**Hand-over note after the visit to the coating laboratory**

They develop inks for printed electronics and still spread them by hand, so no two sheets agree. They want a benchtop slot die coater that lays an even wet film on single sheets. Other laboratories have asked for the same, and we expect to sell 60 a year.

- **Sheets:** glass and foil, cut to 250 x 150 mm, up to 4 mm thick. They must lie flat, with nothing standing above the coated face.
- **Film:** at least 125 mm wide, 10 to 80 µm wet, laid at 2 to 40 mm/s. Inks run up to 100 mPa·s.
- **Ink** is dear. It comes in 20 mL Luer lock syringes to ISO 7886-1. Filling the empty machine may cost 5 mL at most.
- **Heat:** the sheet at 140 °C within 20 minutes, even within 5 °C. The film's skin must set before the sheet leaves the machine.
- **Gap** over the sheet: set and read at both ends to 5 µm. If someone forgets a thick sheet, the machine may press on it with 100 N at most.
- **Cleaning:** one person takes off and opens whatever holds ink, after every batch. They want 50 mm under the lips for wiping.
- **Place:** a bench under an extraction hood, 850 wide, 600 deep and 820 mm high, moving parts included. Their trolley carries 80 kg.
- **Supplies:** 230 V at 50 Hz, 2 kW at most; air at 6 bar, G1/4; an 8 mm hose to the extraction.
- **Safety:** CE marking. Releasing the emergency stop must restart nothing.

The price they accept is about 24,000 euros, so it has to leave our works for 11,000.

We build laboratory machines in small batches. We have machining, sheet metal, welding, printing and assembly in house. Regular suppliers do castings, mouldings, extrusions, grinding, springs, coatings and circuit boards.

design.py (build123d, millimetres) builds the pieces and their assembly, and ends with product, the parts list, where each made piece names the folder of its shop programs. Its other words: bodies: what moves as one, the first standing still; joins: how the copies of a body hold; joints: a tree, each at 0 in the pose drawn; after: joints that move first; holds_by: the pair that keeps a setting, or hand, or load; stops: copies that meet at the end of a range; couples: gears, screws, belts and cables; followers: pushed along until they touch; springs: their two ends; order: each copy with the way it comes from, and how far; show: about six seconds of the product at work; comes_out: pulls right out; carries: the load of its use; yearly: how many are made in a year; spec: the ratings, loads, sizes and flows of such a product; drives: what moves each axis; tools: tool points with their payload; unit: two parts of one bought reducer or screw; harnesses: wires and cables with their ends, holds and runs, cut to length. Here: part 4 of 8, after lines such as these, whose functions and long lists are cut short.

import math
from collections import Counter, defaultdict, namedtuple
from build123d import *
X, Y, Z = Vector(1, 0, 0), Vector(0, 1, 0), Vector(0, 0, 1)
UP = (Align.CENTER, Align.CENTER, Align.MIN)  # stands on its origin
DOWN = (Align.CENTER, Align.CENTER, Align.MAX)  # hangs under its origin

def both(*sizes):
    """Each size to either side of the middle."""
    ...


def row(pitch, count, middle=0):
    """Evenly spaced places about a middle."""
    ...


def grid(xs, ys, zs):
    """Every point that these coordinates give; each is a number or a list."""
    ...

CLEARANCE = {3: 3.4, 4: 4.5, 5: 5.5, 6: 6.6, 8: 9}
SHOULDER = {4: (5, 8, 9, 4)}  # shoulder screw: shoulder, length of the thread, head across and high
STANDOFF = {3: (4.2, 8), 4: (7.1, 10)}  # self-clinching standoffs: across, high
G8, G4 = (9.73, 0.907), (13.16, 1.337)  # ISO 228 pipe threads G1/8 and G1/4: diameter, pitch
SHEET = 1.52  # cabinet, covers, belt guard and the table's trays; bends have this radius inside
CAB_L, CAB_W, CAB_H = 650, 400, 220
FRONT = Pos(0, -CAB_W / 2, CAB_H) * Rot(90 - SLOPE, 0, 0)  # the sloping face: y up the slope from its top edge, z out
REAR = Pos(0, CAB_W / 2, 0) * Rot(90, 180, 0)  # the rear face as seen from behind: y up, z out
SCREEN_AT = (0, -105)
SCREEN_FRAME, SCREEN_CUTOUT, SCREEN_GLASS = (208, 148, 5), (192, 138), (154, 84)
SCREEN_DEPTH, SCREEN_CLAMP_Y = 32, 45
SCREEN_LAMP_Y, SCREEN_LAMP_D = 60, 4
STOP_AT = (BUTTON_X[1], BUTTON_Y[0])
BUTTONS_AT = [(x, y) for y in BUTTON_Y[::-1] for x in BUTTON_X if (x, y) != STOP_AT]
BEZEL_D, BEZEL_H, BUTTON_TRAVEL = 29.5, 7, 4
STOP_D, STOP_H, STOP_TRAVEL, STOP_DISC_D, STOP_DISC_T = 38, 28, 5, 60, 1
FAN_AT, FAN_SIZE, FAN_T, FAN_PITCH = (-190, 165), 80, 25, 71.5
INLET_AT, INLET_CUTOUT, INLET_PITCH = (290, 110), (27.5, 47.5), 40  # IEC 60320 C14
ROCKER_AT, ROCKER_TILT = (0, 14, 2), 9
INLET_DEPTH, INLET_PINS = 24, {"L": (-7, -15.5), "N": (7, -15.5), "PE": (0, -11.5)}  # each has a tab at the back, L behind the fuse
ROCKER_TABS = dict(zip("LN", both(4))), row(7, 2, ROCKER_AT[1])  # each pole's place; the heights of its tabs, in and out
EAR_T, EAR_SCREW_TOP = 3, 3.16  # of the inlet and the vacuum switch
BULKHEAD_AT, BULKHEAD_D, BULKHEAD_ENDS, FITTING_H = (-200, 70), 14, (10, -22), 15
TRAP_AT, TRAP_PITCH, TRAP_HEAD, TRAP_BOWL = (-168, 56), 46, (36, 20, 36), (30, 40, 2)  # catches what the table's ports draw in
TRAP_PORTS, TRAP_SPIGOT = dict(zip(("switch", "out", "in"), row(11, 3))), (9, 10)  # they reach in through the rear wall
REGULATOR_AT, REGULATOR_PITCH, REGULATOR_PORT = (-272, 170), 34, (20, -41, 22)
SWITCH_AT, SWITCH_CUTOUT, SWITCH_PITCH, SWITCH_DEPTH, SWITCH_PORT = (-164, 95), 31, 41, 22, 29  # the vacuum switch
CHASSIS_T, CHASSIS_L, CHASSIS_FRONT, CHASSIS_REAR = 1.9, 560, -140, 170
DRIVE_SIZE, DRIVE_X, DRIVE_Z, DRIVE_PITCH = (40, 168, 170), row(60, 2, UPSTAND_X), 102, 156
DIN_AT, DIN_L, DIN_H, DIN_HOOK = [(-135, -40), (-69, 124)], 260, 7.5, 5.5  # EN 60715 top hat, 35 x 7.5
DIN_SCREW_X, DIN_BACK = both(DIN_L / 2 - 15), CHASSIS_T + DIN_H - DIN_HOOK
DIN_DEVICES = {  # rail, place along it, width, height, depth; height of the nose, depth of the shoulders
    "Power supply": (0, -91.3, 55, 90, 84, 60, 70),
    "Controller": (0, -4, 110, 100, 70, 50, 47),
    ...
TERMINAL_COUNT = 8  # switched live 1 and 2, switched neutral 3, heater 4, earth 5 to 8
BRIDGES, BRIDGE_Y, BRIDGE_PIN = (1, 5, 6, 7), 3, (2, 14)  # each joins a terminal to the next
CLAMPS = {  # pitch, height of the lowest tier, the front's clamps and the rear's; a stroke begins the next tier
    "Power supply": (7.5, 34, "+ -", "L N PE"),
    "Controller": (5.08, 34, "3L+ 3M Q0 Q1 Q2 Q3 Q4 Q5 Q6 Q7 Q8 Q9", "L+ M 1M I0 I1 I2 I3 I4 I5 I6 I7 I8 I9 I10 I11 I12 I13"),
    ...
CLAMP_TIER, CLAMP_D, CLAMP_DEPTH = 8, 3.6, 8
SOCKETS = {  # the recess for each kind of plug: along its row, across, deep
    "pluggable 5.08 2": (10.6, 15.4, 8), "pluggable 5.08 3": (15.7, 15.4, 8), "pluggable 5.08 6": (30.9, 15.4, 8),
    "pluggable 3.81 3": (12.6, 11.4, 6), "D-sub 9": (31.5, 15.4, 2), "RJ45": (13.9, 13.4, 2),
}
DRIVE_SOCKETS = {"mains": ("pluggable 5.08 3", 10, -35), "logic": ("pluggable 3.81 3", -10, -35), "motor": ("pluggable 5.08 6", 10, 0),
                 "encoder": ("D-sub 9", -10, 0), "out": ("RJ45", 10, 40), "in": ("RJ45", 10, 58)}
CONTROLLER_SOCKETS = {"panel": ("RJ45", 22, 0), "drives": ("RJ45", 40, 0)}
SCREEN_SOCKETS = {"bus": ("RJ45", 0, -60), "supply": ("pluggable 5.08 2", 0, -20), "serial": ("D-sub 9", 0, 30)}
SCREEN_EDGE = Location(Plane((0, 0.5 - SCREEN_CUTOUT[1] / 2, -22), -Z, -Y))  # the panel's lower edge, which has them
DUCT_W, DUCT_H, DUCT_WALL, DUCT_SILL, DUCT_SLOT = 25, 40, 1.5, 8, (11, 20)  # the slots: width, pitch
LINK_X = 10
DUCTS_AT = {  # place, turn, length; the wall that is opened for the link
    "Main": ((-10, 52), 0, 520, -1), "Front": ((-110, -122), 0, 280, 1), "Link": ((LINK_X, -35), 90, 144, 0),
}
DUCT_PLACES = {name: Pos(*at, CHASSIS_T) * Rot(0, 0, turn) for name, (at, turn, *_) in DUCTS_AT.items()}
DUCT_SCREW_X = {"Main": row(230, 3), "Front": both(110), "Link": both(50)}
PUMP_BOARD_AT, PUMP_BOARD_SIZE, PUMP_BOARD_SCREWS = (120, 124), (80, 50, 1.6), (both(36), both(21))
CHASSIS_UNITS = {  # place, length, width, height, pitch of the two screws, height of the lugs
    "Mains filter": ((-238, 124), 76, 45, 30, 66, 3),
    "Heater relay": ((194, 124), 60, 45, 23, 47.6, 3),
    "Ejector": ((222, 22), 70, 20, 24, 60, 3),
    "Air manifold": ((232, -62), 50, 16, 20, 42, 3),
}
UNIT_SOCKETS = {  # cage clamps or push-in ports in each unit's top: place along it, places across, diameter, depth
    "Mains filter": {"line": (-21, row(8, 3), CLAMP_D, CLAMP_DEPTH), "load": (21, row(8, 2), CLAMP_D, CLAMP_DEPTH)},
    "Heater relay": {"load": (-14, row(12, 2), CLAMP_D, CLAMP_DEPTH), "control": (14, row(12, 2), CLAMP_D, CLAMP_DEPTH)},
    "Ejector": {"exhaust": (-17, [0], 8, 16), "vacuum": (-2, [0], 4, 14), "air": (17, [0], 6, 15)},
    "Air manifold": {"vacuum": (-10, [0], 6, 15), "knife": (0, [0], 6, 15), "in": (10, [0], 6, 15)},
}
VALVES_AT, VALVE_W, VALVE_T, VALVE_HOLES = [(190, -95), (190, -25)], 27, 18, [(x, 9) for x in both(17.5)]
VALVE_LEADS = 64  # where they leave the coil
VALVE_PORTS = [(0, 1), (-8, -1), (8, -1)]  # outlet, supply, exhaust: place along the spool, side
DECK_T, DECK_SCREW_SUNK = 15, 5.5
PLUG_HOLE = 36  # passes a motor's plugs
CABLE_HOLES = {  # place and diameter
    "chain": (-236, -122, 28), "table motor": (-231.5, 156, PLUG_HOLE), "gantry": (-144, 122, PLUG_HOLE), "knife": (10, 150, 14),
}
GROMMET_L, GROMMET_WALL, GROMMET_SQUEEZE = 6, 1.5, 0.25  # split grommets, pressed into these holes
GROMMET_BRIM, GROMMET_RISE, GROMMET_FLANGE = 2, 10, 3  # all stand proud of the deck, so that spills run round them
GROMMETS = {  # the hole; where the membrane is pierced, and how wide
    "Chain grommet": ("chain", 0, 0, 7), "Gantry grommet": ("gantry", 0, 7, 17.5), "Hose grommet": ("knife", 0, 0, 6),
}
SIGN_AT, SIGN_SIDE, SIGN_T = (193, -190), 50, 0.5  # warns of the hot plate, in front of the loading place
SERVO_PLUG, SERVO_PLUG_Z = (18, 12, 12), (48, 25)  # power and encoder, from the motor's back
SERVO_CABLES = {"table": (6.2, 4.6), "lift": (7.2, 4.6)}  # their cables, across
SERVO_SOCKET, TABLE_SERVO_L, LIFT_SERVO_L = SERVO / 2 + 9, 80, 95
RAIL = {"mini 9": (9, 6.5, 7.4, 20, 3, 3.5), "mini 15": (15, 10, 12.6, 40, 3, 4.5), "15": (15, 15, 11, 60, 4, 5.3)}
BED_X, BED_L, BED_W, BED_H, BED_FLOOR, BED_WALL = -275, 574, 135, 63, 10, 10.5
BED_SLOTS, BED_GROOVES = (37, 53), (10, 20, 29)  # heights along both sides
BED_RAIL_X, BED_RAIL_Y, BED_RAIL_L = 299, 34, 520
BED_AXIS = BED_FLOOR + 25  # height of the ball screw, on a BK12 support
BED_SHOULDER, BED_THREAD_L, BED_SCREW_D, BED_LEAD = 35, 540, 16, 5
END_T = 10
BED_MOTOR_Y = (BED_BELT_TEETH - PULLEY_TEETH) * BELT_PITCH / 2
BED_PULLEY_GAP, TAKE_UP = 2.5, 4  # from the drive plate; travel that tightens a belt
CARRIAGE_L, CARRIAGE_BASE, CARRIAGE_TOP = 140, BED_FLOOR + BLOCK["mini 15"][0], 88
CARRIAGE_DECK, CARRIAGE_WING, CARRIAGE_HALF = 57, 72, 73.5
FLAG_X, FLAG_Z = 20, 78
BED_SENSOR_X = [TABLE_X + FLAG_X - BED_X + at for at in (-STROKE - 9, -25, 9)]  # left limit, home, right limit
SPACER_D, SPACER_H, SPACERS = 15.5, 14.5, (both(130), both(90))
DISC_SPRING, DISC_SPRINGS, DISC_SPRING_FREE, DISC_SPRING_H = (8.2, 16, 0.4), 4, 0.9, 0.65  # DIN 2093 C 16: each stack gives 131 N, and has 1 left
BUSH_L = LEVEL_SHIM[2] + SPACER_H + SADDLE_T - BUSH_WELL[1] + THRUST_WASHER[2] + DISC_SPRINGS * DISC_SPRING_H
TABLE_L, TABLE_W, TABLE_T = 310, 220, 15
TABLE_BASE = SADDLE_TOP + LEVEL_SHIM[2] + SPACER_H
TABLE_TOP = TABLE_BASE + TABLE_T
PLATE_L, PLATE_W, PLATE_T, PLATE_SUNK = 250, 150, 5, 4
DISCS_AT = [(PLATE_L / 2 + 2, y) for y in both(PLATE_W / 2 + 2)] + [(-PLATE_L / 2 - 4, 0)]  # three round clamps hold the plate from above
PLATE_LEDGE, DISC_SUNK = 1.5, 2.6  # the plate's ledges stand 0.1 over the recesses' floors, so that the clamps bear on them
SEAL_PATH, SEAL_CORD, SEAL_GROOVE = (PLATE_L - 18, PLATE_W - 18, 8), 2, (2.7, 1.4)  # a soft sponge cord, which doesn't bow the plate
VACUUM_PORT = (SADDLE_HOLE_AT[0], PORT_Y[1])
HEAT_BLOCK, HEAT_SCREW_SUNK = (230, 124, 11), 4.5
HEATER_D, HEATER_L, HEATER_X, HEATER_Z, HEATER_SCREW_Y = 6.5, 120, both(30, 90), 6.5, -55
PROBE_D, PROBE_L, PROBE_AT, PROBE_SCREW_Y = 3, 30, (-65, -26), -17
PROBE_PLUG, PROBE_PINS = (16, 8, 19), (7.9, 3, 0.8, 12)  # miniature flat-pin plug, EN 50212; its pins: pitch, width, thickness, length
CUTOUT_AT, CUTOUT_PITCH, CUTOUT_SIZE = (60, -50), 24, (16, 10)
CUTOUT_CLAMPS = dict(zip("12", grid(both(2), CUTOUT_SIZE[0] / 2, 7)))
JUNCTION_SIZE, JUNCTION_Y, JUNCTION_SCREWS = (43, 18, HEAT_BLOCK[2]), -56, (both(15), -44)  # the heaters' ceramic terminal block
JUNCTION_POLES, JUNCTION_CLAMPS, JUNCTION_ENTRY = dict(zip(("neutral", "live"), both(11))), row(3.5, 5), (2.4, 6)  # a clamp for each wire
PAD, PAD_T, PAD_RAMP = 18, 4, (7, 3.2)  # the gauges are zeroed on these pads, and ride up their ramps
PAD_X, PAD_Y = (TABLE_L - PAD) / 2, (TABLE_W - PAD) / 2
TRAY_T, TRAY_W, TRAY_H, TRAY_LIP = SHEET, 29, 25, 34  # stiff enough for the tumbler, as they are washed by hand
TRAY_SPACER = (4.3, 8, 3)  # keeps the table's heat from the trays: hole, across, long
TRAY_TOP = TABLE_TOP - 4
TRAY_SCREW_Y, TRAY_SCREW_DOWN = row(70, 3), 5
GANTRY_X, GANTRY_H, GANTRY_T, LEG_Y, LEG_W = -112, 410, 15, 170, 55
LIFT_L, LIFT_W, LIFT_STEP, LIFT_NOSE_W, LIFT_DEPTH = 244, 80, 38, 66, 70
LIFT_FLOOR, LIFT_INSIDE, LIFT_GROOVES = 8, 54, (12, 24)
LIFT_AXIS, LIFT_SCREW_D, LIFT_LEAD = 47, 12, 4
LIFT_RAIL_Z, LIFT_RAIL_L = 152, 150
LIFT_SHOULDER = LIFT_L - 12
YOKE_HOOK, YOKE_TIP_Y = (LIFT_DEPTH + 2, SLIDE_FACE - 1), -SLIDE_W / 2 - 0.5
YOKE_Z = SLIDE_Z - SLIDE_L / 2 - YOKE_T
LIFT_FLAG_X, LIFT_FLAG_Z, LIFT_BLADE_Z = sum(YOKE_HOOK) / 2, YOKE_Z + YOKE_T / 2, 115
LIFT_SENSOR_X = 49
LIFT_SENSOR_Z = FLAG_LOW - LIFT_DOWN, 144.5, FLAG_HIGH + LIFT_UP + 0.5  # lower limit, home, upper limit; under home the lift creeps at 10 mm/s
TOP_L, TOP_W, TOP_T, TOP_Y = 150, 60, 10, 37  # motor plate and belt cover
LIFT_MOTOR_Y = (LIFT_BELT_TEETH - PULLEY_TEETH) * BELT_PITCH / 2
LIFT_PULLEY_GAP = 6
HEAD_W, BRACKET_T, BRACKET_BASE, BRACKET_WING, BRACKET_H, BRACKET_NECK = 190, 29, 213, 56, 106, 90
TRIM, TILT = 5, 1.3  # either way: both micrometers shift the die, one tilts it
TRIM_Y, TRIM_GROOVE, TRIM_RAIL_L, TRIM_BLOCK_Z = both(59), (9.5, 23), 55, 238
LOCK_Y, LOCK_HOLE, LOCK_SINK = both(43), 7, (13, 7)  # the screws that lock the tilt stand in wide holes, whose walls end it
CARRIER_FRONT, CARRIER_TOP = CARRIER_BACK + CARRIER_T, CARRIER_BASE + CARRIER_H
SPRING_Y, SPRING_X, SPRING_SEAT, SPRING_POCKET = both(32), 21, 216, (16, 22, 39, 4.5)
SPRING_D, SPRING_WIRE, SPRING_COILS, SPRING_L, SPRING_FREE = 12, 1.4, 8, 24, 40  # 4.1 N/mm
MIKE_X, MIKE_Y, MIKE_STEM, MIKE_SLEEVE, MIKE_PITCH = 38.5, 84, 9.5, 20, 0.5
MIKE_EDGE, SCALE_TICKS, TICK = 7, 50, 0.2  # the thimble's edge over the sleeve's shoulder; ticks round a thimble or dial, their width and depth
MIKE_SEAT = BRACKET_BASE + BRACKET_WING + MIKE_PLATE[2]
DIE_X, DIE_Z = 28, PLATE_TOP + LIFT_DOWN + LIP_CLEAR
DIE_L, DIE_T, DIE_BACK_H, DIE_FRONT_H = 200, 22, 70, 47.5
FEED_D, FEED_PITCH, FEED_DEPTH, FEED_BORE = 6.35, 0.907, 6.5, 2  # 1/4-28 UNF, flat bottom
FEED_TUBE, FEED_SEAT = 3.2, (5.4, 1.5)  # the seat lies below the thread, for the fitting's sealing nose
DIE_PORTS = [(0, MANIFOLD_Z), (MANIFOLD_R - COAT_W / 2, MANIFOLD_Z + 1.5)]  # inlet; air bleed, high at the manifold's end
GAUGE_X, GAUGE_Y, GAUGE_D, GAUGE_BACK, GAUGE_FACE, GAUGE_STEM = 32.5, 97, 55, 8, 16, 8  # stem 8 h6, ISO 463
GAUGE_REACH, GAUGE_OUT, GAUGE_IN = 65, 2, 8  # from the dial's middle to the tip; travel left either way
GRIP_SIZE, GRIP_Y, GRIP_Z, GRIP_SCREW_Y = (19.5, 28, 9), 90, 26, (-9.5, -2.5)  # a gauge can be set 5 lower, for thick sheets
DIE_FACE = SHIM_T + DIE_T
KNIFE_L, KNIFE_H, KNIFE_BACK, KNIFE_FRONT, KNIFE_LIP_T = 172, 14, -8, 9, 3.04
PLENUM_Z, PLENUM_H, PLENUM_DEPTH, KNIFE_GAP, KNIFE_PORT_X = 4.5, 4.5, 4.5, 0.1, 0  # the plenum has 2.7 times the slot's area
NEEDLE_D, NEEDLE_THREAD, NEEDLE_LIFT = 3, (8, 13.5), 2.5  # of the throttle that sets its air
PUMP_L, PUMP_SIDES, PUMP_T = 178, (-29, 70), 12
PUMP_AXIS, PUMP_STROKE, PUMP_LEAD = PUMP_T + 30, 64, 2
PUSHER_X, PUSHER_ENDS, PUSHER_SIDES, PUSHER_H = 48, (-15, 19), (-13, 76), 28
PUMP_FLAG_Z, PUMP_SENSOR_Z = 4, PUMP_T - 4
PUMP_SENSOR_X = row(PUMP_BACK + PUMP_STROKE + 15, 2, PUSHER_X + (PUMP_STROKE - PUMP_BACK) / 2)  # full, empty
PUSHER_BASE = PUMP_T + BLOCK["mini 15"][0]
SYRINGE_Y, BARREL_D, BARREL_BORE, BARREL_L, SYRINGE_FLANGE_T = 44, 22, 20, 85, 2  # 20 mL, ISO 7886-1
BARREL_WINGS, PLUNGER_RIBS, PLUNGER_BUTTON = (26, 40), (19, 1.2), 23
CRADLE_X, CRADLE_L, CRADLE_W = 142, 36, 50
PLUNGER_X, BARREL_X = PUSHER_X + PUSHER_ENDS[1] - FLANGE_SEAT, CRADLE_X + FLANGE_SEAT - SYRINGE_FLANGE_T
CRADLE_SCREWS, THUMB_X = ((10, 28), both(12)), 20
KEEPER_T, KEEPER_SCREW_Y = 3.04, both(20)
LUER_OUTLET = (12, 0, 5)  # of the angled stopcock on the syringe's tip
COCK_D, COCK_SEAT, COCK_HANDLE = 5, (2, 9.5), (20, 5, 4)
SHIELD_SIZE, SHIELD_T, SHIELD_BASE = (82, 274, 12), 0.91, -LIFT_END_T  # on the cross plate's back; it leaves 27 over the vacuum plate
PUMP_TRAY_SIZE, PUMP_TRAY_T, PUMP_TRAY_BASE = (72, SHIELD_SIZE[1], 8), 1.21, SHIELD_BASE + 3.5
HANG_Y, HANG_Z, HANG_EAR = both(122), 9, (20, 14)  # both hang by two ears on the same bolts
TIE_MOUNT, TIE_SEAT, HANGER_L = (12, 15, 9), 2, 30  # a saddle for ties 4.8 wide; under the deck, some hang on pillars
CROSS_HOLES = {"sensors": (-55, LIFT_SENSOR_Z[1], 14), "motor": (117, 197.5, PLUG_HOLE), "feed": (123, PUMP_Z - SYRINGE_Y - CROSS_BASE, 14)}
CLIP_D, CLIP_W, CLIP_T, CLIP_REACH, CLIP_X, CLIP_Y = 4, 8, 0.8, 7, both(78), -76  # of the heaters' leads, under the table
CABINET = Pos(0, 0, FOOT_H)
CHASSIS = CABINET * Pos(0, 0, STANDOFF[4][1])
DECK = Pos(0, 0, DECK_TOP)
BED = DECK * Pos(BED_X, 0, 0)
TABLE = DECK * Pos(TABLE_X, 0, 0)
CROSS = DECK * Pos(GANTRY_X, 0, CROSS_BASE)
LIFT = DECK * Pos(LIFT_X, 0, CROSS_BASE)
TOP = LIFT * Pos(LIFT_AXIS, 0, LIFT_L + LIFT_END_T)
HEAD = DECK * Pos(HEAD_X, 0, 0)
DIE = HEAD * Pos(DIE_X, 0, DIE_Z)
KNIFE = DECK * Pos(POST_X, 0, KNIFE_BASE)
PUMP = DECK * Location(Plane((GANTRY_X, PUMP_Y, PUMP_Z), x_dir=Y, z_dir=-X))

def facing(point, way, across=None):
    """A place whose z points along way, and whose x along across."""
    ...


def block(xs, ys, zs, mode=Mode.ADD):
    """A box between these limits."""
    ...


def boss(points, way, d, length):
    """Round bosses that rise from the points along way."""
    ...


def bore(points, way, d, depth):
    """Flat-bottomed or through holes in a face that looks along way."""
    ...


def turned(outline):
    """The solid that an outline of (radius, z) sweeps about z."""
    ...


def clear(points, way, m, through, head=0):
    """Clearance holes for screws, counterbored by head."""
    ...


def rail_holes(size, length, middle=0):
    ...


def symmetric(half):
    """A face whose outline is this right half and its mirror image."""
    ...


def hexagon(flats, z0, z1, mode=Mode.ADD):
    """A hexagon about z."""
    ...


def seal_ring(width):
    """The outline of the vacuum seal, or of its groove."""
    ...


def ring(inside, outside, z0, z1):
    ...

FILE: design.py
# ---------------------------------------------------------------- bought: gauges, heat, air and liquid


def make_micrometer_sleeve():
    """Its shoulder lies on z = 0."""
    radius = 5.4
    with BuildPart() as sleeve:
        add(turned([(2.5, -9), (MIKE_STEM / 2, -9), (MIKE_STEM / 2, 0), (radius, 0), (radius, MIKE_SLEEVE), (2.5, MIKE_SLEEVE)]))
        with Locations((0, -radius, MIKE_EDGE)):
            Box(TICK, 2 * TICK, 2 * TRIM, mode=Mode.SUBTRACT)
            with Locations(*grid(0, 0, row(1, 2 * TRIM + 1))):
                Box(2, 2 * TICK, TICK, mode=Mode.SUBTRACT)
    return sleeve.part


def make_micrometer_spindle():
    tip, collar, crown = CARRIER_TOP - MIKE_SEAT, -9 - TRIM, MIKE_SLEEVE + TRIM
    with BuildPart() as spindle:
        add(turned([(0, tip), (3, tip), (3, collar), (2.5, collar), (2.5, crown), (5.5, crown), (5.5, MIKE_EDGE), (6, MIKE_EDGE),
                    (6, MIKE_EDGE + 3), (6.5, MIKE_EDGE + 4), (6.5, crown + 6), (5.8, crown + 7), (0, crown + 7)]))
        with Locations((0, 0, crown - 7)):
            with PolarLocations(6.5, 16):
                Box(0.6, 0.6, 12, align=UP, mode=Mode.SUBTRACT)  # knurl
        with Locations((0, 0, MIKE_EDGE)):
            with PolarLocations(6, SCALE_TICKS):
                Box(2 * TICK, TICK, 2, align=UP, mode=Mode.SUBTRACT)
    return spindle.part


def make_gauge_case():
    """Its origin lies on the plunger's axis, level with the dial's middle; the dial faces +x."""
    with BuildPart() as case:
        boss([(-GAUGE_BACK, 0, 0)], X, GAUGE_D, GAUGE_BACK + GAUGE_FACE)
        fillet(case.edges().filter_by(GeomType.CIRCLE), 1)
        Cylinder(GAUGE_STEM / 2, 46, align=DOWN)
        Cylinder(5.5, 46, align=UP)
        chamfer(case.edges().sort_by(Axis.Z)[-1], 0.8)
        bore([(GAUGE_FACE, 0, 0)], X, GAUGE_D - 5, 0.5)
        block((GAUGE_FACE - 0.5, GAUGE_FACE), both(0.5), (-6, 19))  # hand
        with Locations(facing((GAUGE_FACE - 0.5, 0, 0), X, Z)):
            for count, length in ((SCALE_TICKS, 2.5), (SCALE_TICKS // 5, 4.5)):
                with PolarLocations(GAUGE_D / 2 - 3.5, count):
                    Box(length, TICK, TICK, align=(Align.MAX, Align.CENTER, Align.MAX), mode=Mode.SUBTRACT)
        bore([(0, 0, -46)], -Z, 4.1, 88)
        bore([(0, 0, -GAUGE_OUT)], -Z, 7, GAUGE_OUT + GAUGE_IN + 2)
    return case.part


def make_gauge_plunger():
    with BuildPart() as plunger:
        boss([(0, 0, -GAUGE_REACH)], Z, 4, GAUGE_REACH + 34)
        fillet(plunger.edges().sort_by(Axis.Z)[0], 1.5)
        Cylinder(3, 2, align=UP)
    return plunger.part


def make_trim_spring():
    return ring(SPRING_D - 2 * SPRING_WIRE, SPRING_D, 0, SPRING_L)


def make_vacuum_seal():
    """A ring of sponge cord, at its free size; the plate squeezes it by 30%."""
    with BuildPart() as seal:
        extrude(seal_ring(SEAL_CORD), amount=SEAL_CORD)
        fillet(seal.edges().filter_by(Plane.XY), 0.9)
    return seal.part


def make_cutout():
    with BuildPart() as cutout:
        with BuildSketch():
            SlotCenterToCenter(CUTOUT_PITCH, 7)
        extrude(amount=0.5)
        Cylinder(CUTOUT_SIZE[0] / 2, CUTOUT_SIZE[1], align=UP)
        clear(grid(both(CUTOUT_PITCH / 2), 0, 0), -Z, 3, 0.5)
        bore(CUTOUT_CLAMPS.values(), Y, *JUNCTION_ENTRY)
        bore([(at.X, at.Y - 3, CUTOUT_SIZE[1]) for at in CUTOUT_CLAMPS.values()], Z, JUNCTION_ENTRY[0], 1)  # screws
    return cutout.part


def junction_clamps(pole):
    return dict(zip("12345", grid([JUNCTION_POLES[pole] + x for x in JUNCTION_CLAMPS], JUNCTION_Y, HEATER_Z)))


def make_heater_terminals():
    """In the heater block's frame; the wires enter from the front, and the screws lie sunk in its underside."""
    mouths = [at for pole in JUNCTION_POLES for at in junction_clamps(pole).values()]
    with BuildPart() as body:
        with Locations((0, JUNCTION_Y)):
            Box(*JUNCTION_SIZE, align=(Align.CENTER, Align.MIN, Align.MIN))
        fillet(body.edges().filter_by(Axis.Z), 1.5)
        bore(mouths, -Y, *JUNCTION_ENTRY)
        bore([(at.X, at.Y + 3) for at in mouths], -Z, JUNCTION_ENTRY[0], 3)  # screws
        clear(grid(*JUNCTION_SCREWS, 0), -Z, 3, JUNCTION_SIZE[2], head=HEAT_SCREW_SUNK)
    return body.part


def probe_pins(mode):
    pitch, *size = PROBE_PINS
    with Locations(*grid(both(pitch / 2), 0, -PROBE_PLUG[2])):
        Box(*size, align=DOWN, mode=mode)


def make_temperature_probe():
    """The sheath stands on z = 0, the plug hangs under it."""
    with BuildPart() as probe:
        Box(*PROBE_PLUG, align=DOWN)
        fillet(probe.edges().filter_by(Axis.Z), 1.5)
        Cylinder(PROBE_D / 2, PROBE_L, align=UP)
        chamfer(probe.edges().sort_by(Axis.Z)[-1], 0.3)
        probe_pins(Mode.ADD)
    return probe.part


def make_probe_socket():
    """In the probe's frame."""
    with BuildPart() as socket:
        with Locations((0, 0, -PROBE_PLUG[2])):
            Box(*PROBE_PLUG, align=DOWN)
        fillet(socket.edges().filter_by(Axis.Z), 1.5)
        probe_pins(Mode.SUBTRACT)
    return socket.part


def elbow_mouth(thread, tube):
    return facing((max(10, round(thread) + 4) / 2 + tube + 7, 0, tube / 2 + 3), X)


def make_elbow(thread, engaged, tube, nose=0):
    """A low banjo elbow that seats on z = 0, or on a nose below its thread; its tube leaves toward +x."""
    reach, _, axis = elbow_mouth(thread, tube).position
    body = 2 * (reach - tube - 7)
    with BuildPart() as elbow:
        Cylinder(thread / 2, engaged, align=DOWN)
        Cylinder(0.4 * thread, engaged + nose, align=DOWN)
        Cylinder(body / 2, 2 * axis - 1, align=UP)
        hexagon(body - 2, 2 * axis - 1, 2 * axis + 1.5)
        boss([(0, 0, axis)], X, tube + 3.5, reach)
        bore([(0, 0, -engaged - nose)], -Z, 0.4 * thread, engaged + nose + axis + 0.4 * tube)
        bore([(reach, 0, axis)], X, 0.45 * tube, reach)
        bore([(reach, 0, axis)], X, tube, tube + 5)
    return elbow.part


def make_throttle_elbow():
    """A banjo elbow for 6 mm tube, whose head takes a needle."""
    blank = make_elbow(5, 4, 6)
    with BuildPart() as elbow:
        add(blank)
        bore([(0, 0, NEEDLE_THREAD[1])], Z, NEEDLE_D, NEEDLE_THREAD[1] - NEEDLE_THREAD[0])
    return elbow.part


def make_throttle_needle():
    """In the elbow's frame, fully open."""
    shoulder, knob = (z + NEEDLE_LIFT for z in NEEDLE_THREAD)
    return turned([(0, shoulder - 6), (0.4, shoulder - 6), (0.98, shoulder - 4), (0.98, shoulder), (NEEDLE_D / 2, shoulder),
                   (NEEDLE_D / 2, knob), (3.5, knob), (3.5, knob + 2.5), (0, knob + 2.5)])

def make_bleed_plug():
    """Seals on its nose; it is eased while the die fills, until liquid follows the air."""
    with BuildPart() as plug:
        Cylinder(FEED_D / 2, FEED_DEPTH, align=DOWN)
        Cylinder(0.4 * FEED_D, FEED_DEPTH + FEED_SEAT[1], align=DOWN)
        Cylinder(FEED_D / 2, 2, align=UP)
        hexagon(9.5, 2, 10)
    return plug.part


def make_push_in_fitting(thread, engaged):
    """A short, straight fitting for 6 mm tube."""
    with BuildPart() as fitting:
        Cylinder(thread / 2, engaged, align=DOWN)
        hexagon(max(11, round(thread) + 4), 0, 10)
        Cylinder(5, FITTING_H, align=UP)
        Hole(1.25)
        bore([(0, 0, FITTING_H)], Z, 6, FITTING_H - 1)
    return fitting.part


def make_silencer():
    with BuildPart() as silencer:
        add(turned([(2.5, -6), (G8[0] / 2, -6), (G8[0] / 2, 4), (3.5, 16), (0, 16), (0, 13), (2.5, 13)]))
        add(ring(5, 12, 0, 4))
    return silencer.part


def make_luer_adapter():
    """An angled stopcock's body. It grips the syringe's 6% taper, whose tip lies on z = 0; the feed tube leaves toward +x."""
    (reach, _, axis), (floor, top) = LUER_OUTLET, COCK_SEAT
    with BuildPart() as adapter:
        boss([(0, 0, -7)], Z, 8, top + 7)
        boss([(0, 0, axis)], X, 7, reach)
        add(turned([(0, -7), (2.21, -7), (1.97, 1), (0.8, 1), (0.8, floor), (0, floor)]), mode=Mode.SUBTRACT)
        bore([(0, 0, top)], Z, COCK_D, top - floor)
        bore([LUER_OUTLET], X, 1.5, reach)
        bore([LUER_OUTLET], X, FEED_TUBE, 8)
    return adapter.part


def make_stopcock_plug():
    """In its body's frame, open. A quarter turn shuts it, so that tube and die stay full while the syringe is changed."""
    axis, (floor, top) = LUER_OUTLET[2], COCK_SEAT
    with BuildPart() as plug:
        boss([(0, 0, floor)], Z, COCK_D, top - floor + 0.5)
        with Locations((0, 0, top + 0.5)):
            Box(*COCK_HANDLE, align=UP)
        bore([(0, 0, floor)], -Z, 1.6, axis - floor + 1)
        bore([(COCK_D / 2, 0, axis)], X, 1.5, COCK_D / 2)
    return plug.part


def make_syringe_barrel():
    """The back of its finger wings lies on z = 0; it ends in a 6% Luer taper."""
    r, inner, end = BARREL_D / 2, BARREL_BORE / 2, BARREL_L
    with BuildPart() as barrel:
        add(turned([(inner, 0), (r, 0), (r, end), (2.27, end + 1), (2, end + 10), (1, end + 10), (1, end - 1), (inner, end - 2)]))
        with BuildSketch():
            RectangleRounded(*BARREL_WINGS, 9)
            Circle(inner, mode=Mode.SUBTRACT)
        extrude(amount=SYRINGE_FLANGE_T)
    return barrel.part


def make_syringe_plunger():
    """Button, cross ribs and piston."""
    face = BARREL_X + BARREL_L - 2.5 - PUMP_STROKE - PLUNGER_X
    with BuildPart() as plunger:
        Cylinder(PLUNGER_BUTTON / 2, SYRINGE_FLANGE_T, align=UP)
        with PolarLocations(0, 2, angular_range=180):
            Box(*PLUNGER_RIBS, face, align=UP)
        boss([(0, 0, face)], -Z, BARREL_BORE - 0.06, 8)
    return plunger.part


# ---------------------------------------------------------------- bought: panel and cabinet devices


def socket_place(face, sockets, name):
    """The mouth of a socket in a unit's face, with x along its row of pins."""
    return face * Pos(*sockets[name][1:]) * Rot(0, 0, 90)


def cut_sockets(face, sockets):
    for name, (kind, *_) in sockets.items():
        with Locations(socket_place(face, sockets, name)):
            Box(*SOCKETS[kind], align=DOWN, mode=Mode.SUBTRACT)


def make_touch_panel():
    width, high, proud = SCREEN_FRAME
    with BuildPart() as panel:
        Box(width, high, proud, align=UP)
        fillet(panel.edges().filter_by(Axis.Z), 4)
        chamfer(panel.edges().group_by(Axis.Z)[-1], 1)
        Box(SCREEN_CUTOUT[0] - 1, SCREEN_CUTOUT[1] - 1, SCREEN_DEPTH, align=DOWN)
        with Locations((0, 0, proud)):
            Box(*SCREEN_GLASS, 1.5, align=DOWN, mode=Mode.SUBTRACT)
        bore([(0, SCREEN_LAMP_Y, proud)], Z, SCREEN_LAMP_D, 1)  # the pilot lamp's window
        cut_sockets(SCREEN_EDGE, SCREEN_SOCKETS)
        with Locations(*grid(both(SCREEN_CUTOUT[0] / 2 - 0.5), both(SCREEN_CLAMP_Y), -15)):
            Box(8, 10, 6, mode=Mode.SUBTRACT)  # the clamps hook in here
        with Locations(*grid(both(SCREEN_CUTOUT[0] / 2 - 3.5), both(SCREEN_CLAMP_Y), -19)):
            Box(2, 10, 2, mode=Mode.SUBTRACT)
    return panel.part


def make_touch_glass():
    with BuildPart() as glass:
        Box(*SCREEN_GLASS, 1.2, align=UP)
    return glass.part


def make_hot_sign():
    """A triangle that lies on the deck, its point to the rear."""
    with BuildPart() as sign:
        with BuildSketch() as outline:
            Polygon((-SIGN_SIDE / 2, 0), (SIGN_SIDE / 2, 0), (0, SIGN_SIDE * math.sin(math.radians(60))), align=None)
            fillet(outline.vertices(), 3)
        extrude(amount=SIGN_T)
    return sign.part


def make_panel_clamp():
    """Hooks into the housing's side at x = 0; its screw presses on the back of the sheet."""
    with BuildPart() as clamp:
        block((0, 10), both(5), (-22, -10))
        block((-4, 0), both(5), (-18, -15))
        block((-4, -2), both(5), (-20, -18))
        bore([(5, 0, -10)], Z, 4, 12)
    return clamp.part


def make_button_barrel():
    with BuildPart() as barrel:
        Cylinder(BEZEL_D / 2, BEZEL_H, align=UP)
        chamfer(barrel.edges().sort_by(Axis.Z)[-1], 1.5)
        Cylinder(11, 18, align=DOWN)
        bore([(0, 0, BEZEL_H)], Z, 23.3, BEZEL_H - 1)
    return barrel.part


def make_button_cap():
    with BuildPart() as cap:
        boss([(0, 0, 1 + BUTTON_TRAVEL)], Z, 23, BEZEL_H - BUTTON_TRAVEL + 1)
        fillet(cap.edges().sort_by(Axis.Z)[-1], 1)
    return cap.part


def make_ring_nut():
    with BuildPart() as nut:
        with BuildSketch(Plane.XY.offset(-SHEET)):
            Circle(14)
            with PolarLocations(14, 12):
                Circle(1, mode=Mode.SUBTRACT)
            Circle(11, mode=Mode.SUBTRACT)
        extrude(amount=-5)
    return nut.part


def contact_clamps():
    """Clamps 1 and 2 belong to the first contact, 3 and 4 to the second."""
    return dict(zip("1234", grid(both(5), both(5), -50)))


def make_contact_block():
    with BuildPart() as contacts:
        with BuildSketch(Plane.XY.offset(-14)):
            RectangleRounded(30, 40, 2)
        extrude(amount=-10)
        bore([(0, 0, -14)], Z, 22, 4)
        with Locations(*grid(both(5), 0, -24)):
            Box(9.6, 38, 26, align=DOWN)
        bore(contact_clamps().values(), -Z, CLAMP_D, CLAMP_DEPTH)
    return contacts.part


def make_stop_body():
    top, floor = STOP_DISC_T + 8, STOP_DISC_T + 4 - STOP_TRAVEL
    return turned([(0, -18), (11, -18), (11, STOP_DISC_T), (BEZEL_D / 2, STOP_DISC_T), (BEZEL_D / 2, top - 1),
                   (BEZEL_D / 2 - 1, top), (9.15, top), (9.15, floor), (0, floor)])


def make_stop_head():
    under = STOP_DISC_T + 8 + STOP_TRAVEL
    with BuildPart() as head:
        boss([(0, 0, under)], Z, STOP_D, STOP_H - under)
        fillet(head.edges().sort_by(Axis.Z)[-1], 6)
        fillet(head.edges().sort_by(Axis.Z)[0], 1.5)
        boss([(0, 0, under)], -Z, 18, STOP_TRAVEL + 4)
    return head.part


def make_fan():
    with BuildPart() as fan:
        with BuildSketch():
            RectangleRounded(FAN_SIZE, FAN_SIZE, 4)
            Circle(FAN_SIZE / 2 - 2, mode=Mode.SUBTRACT)
            with GridLocations(FAN_PITCH, FAN_PITCH, 2, 2):
                Circle(CLEARANCE[4] / 2, mode=Mode.SUBTRACT)
        extrude(amount=FAN_T)
        Cylinder(17.5, FAN_T - 2, align=UP)
        with PolarLocations(0, 2, angular_range=180):
            Box(FAN_SIZE - 2, 4, 3, align=UP)
        with Locations((0, 0, FAN_T / 2 + 1)):
            with PolarLocations(25.5, 7):
                Box(21, 20, 1.2, rotation=(50, 0, 0))
    return fan.part


def make_mains_inlet():
    """The cord plugs in from +z; fuse drawer and switch lie above it."""
    pins, (poles, tabs) = INLET_PINS.values(), ROCKER_TABS
    with BuildPart() as inlet:
        with BuildSketch():
            RectangleRounded(31, 51.5, 2)
            with GridLocations(INLET_PITCH, 0, 2, 1):
                Circle(5)
            make_hull()
        extrude(amount=EAR_T)
        with BuildSketch():
            RectangleRounded(INLET_CUTOUT[0] - 0.4, INLET_CUTOUT[1] - 0.4, 2.3)
        extrude(amount=-INLET_DEPTH)
        extrude(Pos(0, -13.5, 3) * symmetric([(12.3, -8.3), (12.3, 3.3), (7.3, 8.3)]), amount=-16.5, mode=Mode.SUBTRACT)
        with Locations(*[(x, y, -14) for x, y in pins]):
            Box(2, 4, 15.5, align=UP)
        with Locations(*[(x, y, -INLET_DEPTH) for x, y in pins], *grid(list(poles.values()), tabs, -INLET_DEPTH)):
            Box(0.8, 4.8, 8, align=DOWN)  # tabs
        block(both(9.6), row(13, 2, ROCKER_AT[1]), (-6, 3), Mode.SUBTRACT)
        block(both(12), (-3.7, 4.3), (1.5, 3), Mode.SUBTRACT)
        block(both(11.5), (-3.2, 3.8), (1.5, 3))  # fuse drawer
        with Locations(*grid(both(INLET_PITCH / 2), 0, EAR_T)):
            CounterSinkHole(CLEARANCE[3] / 2, 3.2)
    return inlet.part


def make_mains_rocker():
    with BuildPart() as rocker:
        with BuildSketch(Plane.XZ):
            Polygon((-8.2, -3), (8.2, -3), (8.8, 3.2), (0, 1.8), (-8.8, 3.2), align=None)
        extrude(amount=6.3, both=True)
    return rocker.part


def make_regulator():
    """A filter regulator with its gauge, bowl and bracket; its origin lies between the bracket's screws."""
    with BuildPart() as regulator:
        block(both(25), (-30, 8), (0, 2))
        block(both(20), (-60, -22), (2, 42))
        boss([(0, -22, 22)], Y, 26, 32)
        boss([(0, -60, 22)], -Y, 34, 55)
        boss([(0, -115, 22)], -Y, 10, 10)
        boss([(0, -41, 42)], Z, 36, 10)
        for side in (-1, 1):
            bore([(side * REGULATOR_PORT[0], *REGULATOR_PORT[1:])], X * side, G4[0], 12.5)
        clear(grid(both(REGULATOR_PITCH / 2), 0, 0), -Z, 4, 2)
    return regulator.part


def make_vacuum_switch():
    """Sits in the rear wall, where it is read and set; port and lead are at its back."""
    body, proud = SWITCH_CUTOUT - 0.2, 6
    with BuildPart() as switch:
        with BuildSketch():
            RectangleRounded(body + 3, body + 3, 2)
        extrude(amount=proud)
        with BuildSketch():
            RectangleRounded(body, body, 1.5)
        extrude(amount=-SWITCH_DEPTH)
        with BuildSketch():
            SlotCenterToCenter(SWITCH_PITCH, 9)  # ears
        extrude(amount=EAR_T)
        with Locations(*grid(both(SWITCH_PITCH / 2), 0, EAR_T)):
            CounterSinkHole(CLEARANCE[3] / 2, 3.2)
        block(both(13), (-2, 13), (proud - 0.5, proud), Mode.SUBTRACT)  # display
        boss(grid(row(9, 3), -9, proud), Z, 6, 0.8)  # keys
        boss([(0, 0, -SWITCH_PORT)], Z, 9, SWITCH_PORT - SWITCH_DEPTH)
        bore([(0, 0, -SWITCH_PORT)], -Z, 4, 14)
    return switch.part


def make_vacuum_trap():
    """The head of a vacuum filter; its back lies on z = 0, and its ports open into the bowl under it."""
    (wide, high, deep), (across, reach) = TRAP_HEAD, TRAP_SPIGOT
    ports = grid(list(TRAP_PORTS.values()), 0, -reach)
    with BuildPart() as head:
        Box(wide, high, deep, align=UP)
        fillet(head.edges().filter_by(Axis.Y).group_by(Axis.Z)[-1], 6)
        with BuildSketch():
            SlotCenterToCenter(TRAP_PITCH, 10)  # ears
        extrude(amount=EAR_T)
        clear(grid(both(TRAP_PITCH / 2), 0, 0), -Z, 4, EAR_T)
        boss(ports, Z, across, reach)
        bore(ports, -Z, 4, 14)
        bore(ports, -Z, 2.5, reach + deep / 2)
        bore(grid(list(TRAP_PORTS.values()), -high / 2, deep / 2), -Y, 3, high / 2 + 2)
    return head.part


def make_trap_bowl():
    """In the head's frame."""
    (_, high, deep), (across, long, wall) = TRAP_HEAD, TRAP_BOWL
    with BuildPart() as bowl:
        boss([(0, -high / 2, deep / 2)], -Y, across, long)
        fillet(bowl.edges().sort_by(Axis.Y)[0], wall)
        bore([(0, -high / 2, deep / 2)], Y, across - 2 * wall, long - wall)
    return bowl.part


def make_bulkhead(thread, tube):
    with BuildPart() as union:
        hexagon(thread + 3, 0, 5)
        boss([Z * BULKHEAD_ENDS[0]], -Z, thread, BULKHEAD_ENDS[0] - BULKHEAD_ENDS[1])
        Hole(tube / 2)
    return union.part


def make_bulkhead_nut(thread):
    with BuildPart() as nut:
        hexagon(thread + 3, -SHEET - 4, -SHEET)
        Hole(thread / 2)
    return nut.part


def make_din_rail():
    with BuildPart() as rail:
        Box(DIN_L, 27, DIN_H, align=UP)
        block(both(DIN_L / 2), both(17.5), (DIN_H - 1, DIN_H))
        block(both(DIN_L / 2), both(12.5), (1, DIN_H), Mode.SUBTRACT)
        clear(grid(DIN_SCREW_X, 0, 0), -Z, 4, 1)
    return rail.part


def make_din_body(width, high, deep, nose, shoulders):
    """Its back lies on z = 0 and hooks over a rail along x."""
    with BuildPart() as body:
        Box(width, high, DIN_HOOK + shoulders, align=UP)
        Box(width, nose, DIN_HOOK + deep, align=UP)
        Box(width, 32, DIN_HOOK, align=UP, mode=Mode.SUBTRACT)
        block(both(width / 2), both(35.2 / 2), (DIN_HOOK - 1.2, DIN_HOOK), Mode.SUBTRACT)
    return body.part


def clamp_places(name):
    """The mouth of each clamp of a device on a rail."""
    (pitch, lowest, *sides), high = CLAMPS[name], DIN_DEVICES[name][3]
    return {pin: Vector(x, y, lowest + k * CLAMP_TIER) for y, side in zip(both(high / 2), sides)
            for k, tier in enumerate(side.split("/")) for pin, x in zip(tier.split(), row(pitch, len(tier.split())))}


def make_din_device(name):
    *_, deep, _, shoulders = size = DIN_DEVICES[name][2:]
    body, clamps = make_din_body(*size), clamp_places(name).values()
    with BuildPart() as device:
        add(body)
        for side in {math.copysign(1, at.Y) for at in clamps}:
            mouths = [at for at in clamps if at.Y * side > 0]
            bore(mouths, Y * side, CLAMP_D, CLAMP_DEPTH)
            bore(sorted({(at.X, at.Y - side * CLAMP_DEPTH / 2, DIN_HOOK + shoulders) for at in mouths}), Z, CLAMP_D, 3)  # screws
        if name == "Controller":
            cut_sockets(Pos(0, 0, DIN_HOOK + deep), CONTROLLER_SOCKETS)
        if name == "Terminal":
            bore(grid(0, both(BRIDGE_Y), DIN_HOOK + deep), Z, *BRIDGE_PIN)
    return device.part


def make_terminal_bridge():
    pitch = DIN_DEVICES["Terminal"][2]
    with BuildPart() as bridge:
        Box(2 * pitch - 1, 3, 3, align=UP)
        boss(grid(both(pitch / 2), 0, 0), -Z, BRIDGE_PIN[0], BRIDGE_PIN[1] - 1)
    return bridge.part


def duct_slots(name):
    return row(DUCT_SLOT[1], DUCTS_AT[name][2] // DUCT_SLOT[1])


def make_wire_duct(name):
    """A slotted channel along x; the lid snaps over the ridges at its fingers' tips. One finger is broken out at the link."""
    (x, _), _, length, opened = DUCTS_AT[name]
    with BuildPart() as duct:
        Box(length, DUCT_W, DUCT_H, align=UP)
        block(both(length / 2), both(DUCT_W / 2 + 0.5), (DUCT_H - 1.5, DUCT_H))
        block(both(length / 2), both(DUCT_W / 2 - DUCT_WALL), (DUCT_WALL, DUCT_H), Mode.SUBTRACT)
        with Locations(*grid(duct_slots(name), 0, DUCT_SILL)):
            Box(DUCT_SLOT[0], 2 * DUCT_W, DUCT_H, align=UP, mode=Mode.SUBTRACT)
        if opened:
            with Locations((LINK_X - x, opened * DUCT_W / 2, DUCT_SILL)):
                Box(DUCT_SLOT[1], DUCT_W, DUCT_H, align=UP, mode=Mode.SUBTRACT)
        clear(grid(DUCT_SCREW_X[name], 0, 0), -Z, 4, DUCT_WALL)
    return duct.part


def make_duct_lid(name):
    length = DUCTS_AT[name][2]
    with BuildPart() as lid:
        block(both(length / 2), both(DUCT_W / 2 + DUCT_WALL), (-3, DUCT_WALL))
        block(both(length / 2), both(DUCT_W / 2 + 0.5), (-1.5, 0), Mode.SUBTRACT)
        Box(length, DUCT_W, 3, align=DOWN, mode=Mode.SUBTRACT)
    return lid.part


def make_tie_mount():
    """The cable lies on its top, along x; the tie passes through the tunnel, over the screw's head."""
    _, wide, high = TIE_MOUNT
    with BuildPart() as mount:
        Box(*TIE_MOUNT, align=UP)
        chamfer(mount.edges().filter_by(Axis.X).group_by(Axis.Z)[-1], 2)
        block(both(2.6), both(wide / 2), (high - 4.4, high - 2.4), Mode.SUBTRACT)
        clear([(0, 0, high)], Z, 4, high, head=high - TIE_SEAT)
    return mount.part


def make_grommet(name):
    """A hood that stands on the deck round its hole; the cables pass through its top."""
    hole, xs, ys, opening = GROMMETS[name]
    across, top = CABLE_HOLES[hole][2], DECK_T / 2 + GROMMET_RISE
    with BuildPart() as grommet:
        Cylinder(across / 2 + GROMMET_SQUEEZE, DECK_T / 2, align=UP)
        boss([(0, 0, DECK_T / 2)], Z, across + 2 * GROMMET_BRIM, GROMMET_RISE)
        chamfer(grommet.edges().sort_by(Axis.Z)[-1], GROMMET_BRIM)
        bore([(0, 0, 0)], -Z, across - 2 * GROMMET_WALL, top - GROMMET_WALL)
        bore(grid(xs, ys, top), Z, opening, GROMMET_WALL)
    return grommet.part


def grommet_bores():
    """A motor's cables lie as far apart as its plugs."""
    return row(SERVO_PLUG_Z[0] - SERVO_PLUG_Z[1], 2)


def make_motor_grommet(axis):
    """A rubber plug that grips both cables; the one in the deck rises to a flange on it."""
    with BuildPart() as grommet:
        Cylinder(PLUG_HOLE / 2 + GROMMET_SQUEEZE, GROMMET_L)
        if axis == "table":
            Cylinder(PLUG_HOLE / 2 + GROMMET_SQUEEZE, DECK_T / 2, align=UP)
            boss([(0, 0, DECK_T / 2)], Z, PLUG_HOLE + 2 * GROMMET_BRIM, GROMMET_FLANGE)
        for x, d in zip(grommet_bores(), SERVO_CABLES[axis]):
            with Locations((x, 0)):
                Hole(d / 2)
    return grommet.part


def make_cable_clip():
    """A P-clip along x; its screw stands at +y."""
    outside = CLIP_D / 2 + CLIP_T
    with BuildPart() as clip:
        boss([(-CLIP_W / 2, 0, outside)], X, 2 * outside, CLIP_W)
        block(both(CLIP_W / 2), (0, CLIP_REACH + CLIP_W / 2), (0, CLIP_T))
        bore([(CLIP_W / 2, 0, outside)], X, CLIP_D, CLIP_W)
        clear([(0, CLIP_REACH, 0)], -Z, 3, CLIP_T)
    return clip.part


def make_chassis_unit(name):
    _, length, width, high, pitch, lugs = CHASSIS_UNITS[name]
    with BuildPart() as unit:
        Box(length, width, high, align=UP)
        fillet(unit.edges().filter_by(Axis.Z), 2)
        with Locations(*grid(both(length / 2), 0, lugs)):
            Box(length - pitch + 10, 11, high, align=UP, mode=Mode.SUBTRACT)
        clear(grid(both(pitch / 2), 0, 0), -Z, 4, lugs)
        for x, ys, d, depth in UNIT_SOCKETS[name].values():
            bore(grid(x, ys, high), Z, d, depth)
    return unit.part


def make_servo_drive():
    """It stands by an open slot on a shoulder screw, which stays in the chassis; one bolt at the top holds it."""
    width, high, deep = DRIVE_SIZE
    with BuildPart() as drive:
        Box(width, high, 4, align=UP)
        Box(width, high - 24, deep, align=UP)
        with Locations(*grid(row(6, 5), 0, 8)):
            Box(3, high, 40, align=UP, mode=Mode.SUBTRACT)  # heat sink
        cut_sockets(Pos(0, 0, deep), DRIVE_SOCKETS)
        clear([(0, DRIVE_PITCH / 2)], -Z, 4, 4)
        with BuildSketch():
            SlotCenterPoint((0, -high / 2), (0, -DRIVE_PITCH / 2), SHOULDER[4][0] + 0.2)
        extrude(amount=4, mode=Mode.SUBTRACT)
    return drive.part


def valve_ports():
    """Outlet, supply and exhaust, each looking out of the body, with x up."""
    return [facing((x, side * VALVE_W / 2, VALVE_T / 2), Y * side, Z) for x, side in VALVE_PORTS]


def make_solenoid_valve():
    """It lies on its side, the spool along x and the coil, with its leads, at +x."""
    with BuildPart() as valve:
        Box(44, VALVE_W, VALVE_T, align=UP)
        block((-27, 34), both(VALVE_W / 2 - 0.5), (0.3, VALVE_T - 0.3))  # end cover and pilot
        block((34, 60), both(VALVE_W / 2 - 1), (0.5, VALVE_T - 0.5))  # coil
        boss([(VALVE_LEADS, 0, VALVE_T / 2)], -X, 12, 4)
        with Locations(*valve_ports()):
            Cylinder(G8[0] / 2, 8.5, align=DOWN, mode=Mode.SUBTRACT)
        clear(VALVE_HOLES, -Z, 3, VALVE_T)
    return valve.part


# ---------------------------------------------------------------- where the units stand

SCREEN = CABINET * FRONT * Pos(*SCREEN_AT)
SCREEN_CLAMPS = [SCREEN * Rot(0, 0, turn) * Pos(SCREEN_CUTOUT[0] / 2 - 0.5, y) for turn in (0, 180) for y in both(SCREEN_CLAMP_Y)]
BUTTONS = [CABINET * FRONT * Pos(*at) for at in BUTTONS_AT]
STOP = CABINET * FRONT * Pos(*STOP_AT)
BACK = CABINET * REAR
SIDE = CABINET * facing((CAB_L / 2, 0, 0), X, Y)
INLET = BACK * Pos(*INLET_AT)
VACUUM_SWITCH = BACK * Pos(*SWITCH_AT)
TRAP = BACK * Pos(*TRAP_AT)
REGULATOR = BACK * Pos(*REGULATOR_AT)
REGULATOR_PORTS = [facing((side * REGULATOR_PORT[0], *REGULATOR_PORT[1:]), X * side) for side in (-1, 1)]  # in, out
DUCTS = {name: CHASSIS * place for name, place in DUCT_PLACES.items()}
UNITS = {name: CHASSIS * Pos(*unit[0], CHASSIS_T) for name, unit in CHASSIS_UNITS.items()}
DRIVES = [CHASSIS * facing((x, CHASSIS_FRONT + CHASSIS_T, DRIVE_Z), Y, -X) for x in DRIVE_X]  # lift, table
DEVICES = {name: CHASSIS * Pos(*DIN_AT[rail], DIN_BACK) * Pos(along, 0) for name, (rail, along, *_) in DIN_DEVICES.items()}
TERMINALS = [DEVICES["Terminal"] * Pos(x, 0) for x in row(DIN_DEVICES["Terminal"][2], TERMINAL_COUNT)]
TERMINAL_BRIDGES = [TERMINALS[k - 1] * Pos(DIN_DEVICES["Terminal"][2] / 2, (-1) ** k * BRIDGE_Y, DIN_HOOK + DIN_DEVICES["Terminal"][4]) for k in BRIDGES]
FAN = BACK * facing((*FAN_AT, -SHEET), -Z, X)
VALVES = [CHASSIS * Pos(*at, CHASSIS_T) for at in VALVES_AT]
PUMP_BOARD = CHASSIS * Pos(*PUMP_BOARD_AT, STANDOFF[3][1])
IN_DECK = {hole: DECK * Pos(x, y, -DECK_T / 2) for hole, (x, y, _) in CABLE_HOLES.items()}
MOTOR_GROMMETS = {"table": IN_DECK["table motor"], "lift": CROSS * facing((GANTRY_T / 2, *CROSS_HOLES["motor"][:2]), X, -Z)}
HANDLES = [DECK * Rot(0, 0, turn) * Pos(CAB_L / 2, 0, -DECK_T / 2) for turn in (0, 180)]

# Each belt drive: z along the ball screw from the motor's flange, x toward the motor
BED_DRIVE = BED * facing((0, 0, BED_AXIS), -X, Y)
BED_MOTOR = BED_DRIVE * Pos(BED_MOTOR_Y, 0, 0)
BED_SCREW = BED * facing((BED_SHOULDER, 0, BED_AXIS), X, Y)
BED_PULLEY = Pos(0, 0, END_T + BED_PULLEY_GAP)
LIFT_DRIVE = TOP * facing((0, 0, 0), Z, Y)
LIFT_MOTOR = LIFT_DRIVE * Pos(LIFT_MOTOR_Y, 0, 0)
LIFT_SCREW = LIFT * facing((LIFT_AXIS, 0, LIFT_SHOULDER), -Z, Y)
LIFT_PULLEY = Pos(0, 0, TOP_T + LIFT_PULLEY_GAP)
LIFT_THREAD_L = LIFT_SHOULDER + 1
SERVO_PLUGS = [motor * Rot(0, 0, -90) * Pos(0, SERVO_SOCKET, z - length)
               for motor, length in ((BED_MOTOR, TABLE_SERVO_L), (LIFT_MOTOR, LIFT_SERVO_L)) for z in SERVO_PLUG_Z]

TABLE_NUT = TABLE * facing((CARRIAGE_L / 2, 0, BED_AXIS), -X, Y)
BED_RAILS = [BED * Pos(BED_RAIL_X, y, BED_FLOOR) for y in both(BED_RAIL_Y)]
BED_SENSORS = [BED * facing((x, BED_W / 2, BED_SLOTS[1]), Y, -X) for x in BED_SENSOR_X]
TABLE_FLAG = TABLE * facing((FLAG_X, CARRIAGE_HALF, FLAG_Z), Y, -X)
HEAT = TABLE * Pos(0, 0, TABLE_BASE - HEAT_BLOCK[2])
PROBE = HEAT * facing((*PROBE_AT, HEATER_Z), Y, X)
BUSHES = [TABLE * facing(at, -Z) for at in grid(*SPACERS, TABLE_BASE)]
DISC_STACKS = [bush * facing(Z * (BUSH_L - (k + 0.5) * DISC_SPRING_H), Z if k % 2 else -Z) for bush in BUSHES for k in range(DISC_SPRINGS)]
CUTOUT = TABLE * facing((*CUTOUT_AT, TABLE_BASE), -Z, X)
VACUUM_ELBOW = TABLE * facing((*VACUUM_PORT, TABLE_BASE), -Z, -Y)
TRAYS = [TABLE * Rot(0, 0, turn) * Pos(TABLE_L / 2 + TRAY_SPACER[2], 0, TRAY_TOP) for turn in (0, 180)]
DISCS = [TABLE * Pos(*at, TABLE_TOP - PLATE_SUNK + PLATE_LEDGE) for at in DISCS_AT]
PADS = [TABLE * Pos(PAD_X, y, TABLE_TOP - PAD_T) for y in both(PAD_Y)]
YOKE = LIFT * Pos(0, 0, YOKE_Z)
YOKE_NUT = YOKE * facing((LIFT_AXIS, 0, 0), Z, Y)
LIFT_FLAG = LIFT * facing((LIFT_FLAG_X, YOKE_TIP_Y, LIFT_FLAG_Z), -Y, X)
LIFT_RAIL = LIFT * facing((LIFT_FLOOR, 0, LIFT_RAIL_Z), X, Z)
LIFT_SENSORS = [LIFT * facing((LIFT_SENSOR_X, -LIFT_NOSE_W / 2, z), -Y, -Z) for z in LIFT_SENSOR_Z]
TRIM_RAILS = [HEAD * facing((BRACKET_T - TRIM_GROOVE[0], y, BRACKET_BASE + BRACKET_WING / 2), X, Z) for y in TRIM_Y]
TRIM_BLOCKS = [HEAD * facing((BRACKET_T - TRIM_GROOVE[0], y, TRIM_BLOCK_Z), X, Z) for y in TRIM_Y]
TILT_LOCKS = [HEAD * facing((CARRIER_FRONT - LOCK_SINK[1], y, TRIM_BLOCK_Z), X) for y in LOCK_Y]
SPRINGS = [HEAD * Pos(SPRING_X, y, SPRING_SEAT) for y in SPRING_Y]
MIKES = [HEAD * Pos(MIKE_X, y, MIKE_SEAT) for y in both(MIKE_Y)]
GRIPS = [DIE * Pos(DIE_FACE, 0, GRIP_Z) * Rot(turn, 0, 0) * Pos(0, GRIP_Y, 0) for turn in (180, 0)]
FEED_ELBOW, BLEED_PLUG = (DIE * facing((-DIE_T, *at), -X, Y) for at in DIE_PORTS)

GAUGES = [HEAD * Pos(DIE_X + GAUGE_X, y, TABLE_TOP + GAUGE_REACH) for y in both(GAUGE_Y)]
KNIFE_ELBOW = KNIFE * facing((KNIFE_PORT_X, 0, KNIFE_H), Z, Y)
PUMP_MOTOR = PUMP * facing((0, 0, PUMP_AXIS), X, Y)
STEPPER_CASE = PUMP_MOTOR * Rot(0, 0, -90)
PUSHER = PUMP * Pos(PUSHER_X, 0, PUSHER_BASE)
PUMP_FLAG = PUSHER * facing((0, PUSHER_SIDES[1], PUMP_FLAG_Z), Y, -X)
PUMP_SENSORS = [PUMP * facing((x, PUMP_SIDES[1], PUMP_SENSOR_Z), Y, -X) for x in PUMP_SENSOR_X]
PUMP_NUT = PUMP_MOTOR * Pos(0, 0, PUSHER_X + PUSHER_ENDS[0])
SYRINGE = PUMP * facing((0, SYRINGE_Y, PUMP_AXIS), X, Y)
LUER = SYRINGE * Pos(0, 0, BARREL_X + BARREL_L + 10) * Rot(0, 0, -90)
SHIELD = CROSS * Rot(0, 0, 180) * Pos(0, 0, SHIELD_BASE)
PUMP_TRAY = CROSS * Rot(0, 0, 180) * Pos(SHIELD_T + TRAY_SPACER[2], 0, PUMP_TRAY_BASE)
KEEPERS = [PUMP * Pos(x, SYRINGE_Y, PUMP_AXIS) for x in (PLUNGER_X + SYRINGE_FLANGE_T, BARREL_X - KEEPER_T)]
SYRINGE_BAR = PUMP * Pos(CRADLE_X + THUMB_X, SYRINGE_Y, PUMP_AXIS + BARREL_D / 2)


def on(frames, points, way=Z, across=None):
    """Places that look along way, at these points of one frame or of several."""
    return [frame * facing(p, way, across) for frame in (frames if isinstance(frames, list) else [frames]) for p in points]


def rail_screws(frames, size, length):
    return on(frames, grid(rail_holes(size, length), 0, RAIL[size][1] - RAIL[size][5]))


def set_screws(frames, radius, z, y=0):
    """Set screws, 5 long, whose tips bear at this radius along x."""
    return on(frames, [(radius + 5, y, z)], X)


TRAY_ENDS = on(TRAYS, grid(0, both((TABLE_W - TRAY_T) / 2), 0))
TRAY_SPACERS = on(TRAYS, grid(0, TRAY_SCREW_Y, -TRAY_SCREW_DOWN), -X) + on(CROSS, grid(-SHIELD_T, HANG_Y, HANG_Z), -X)
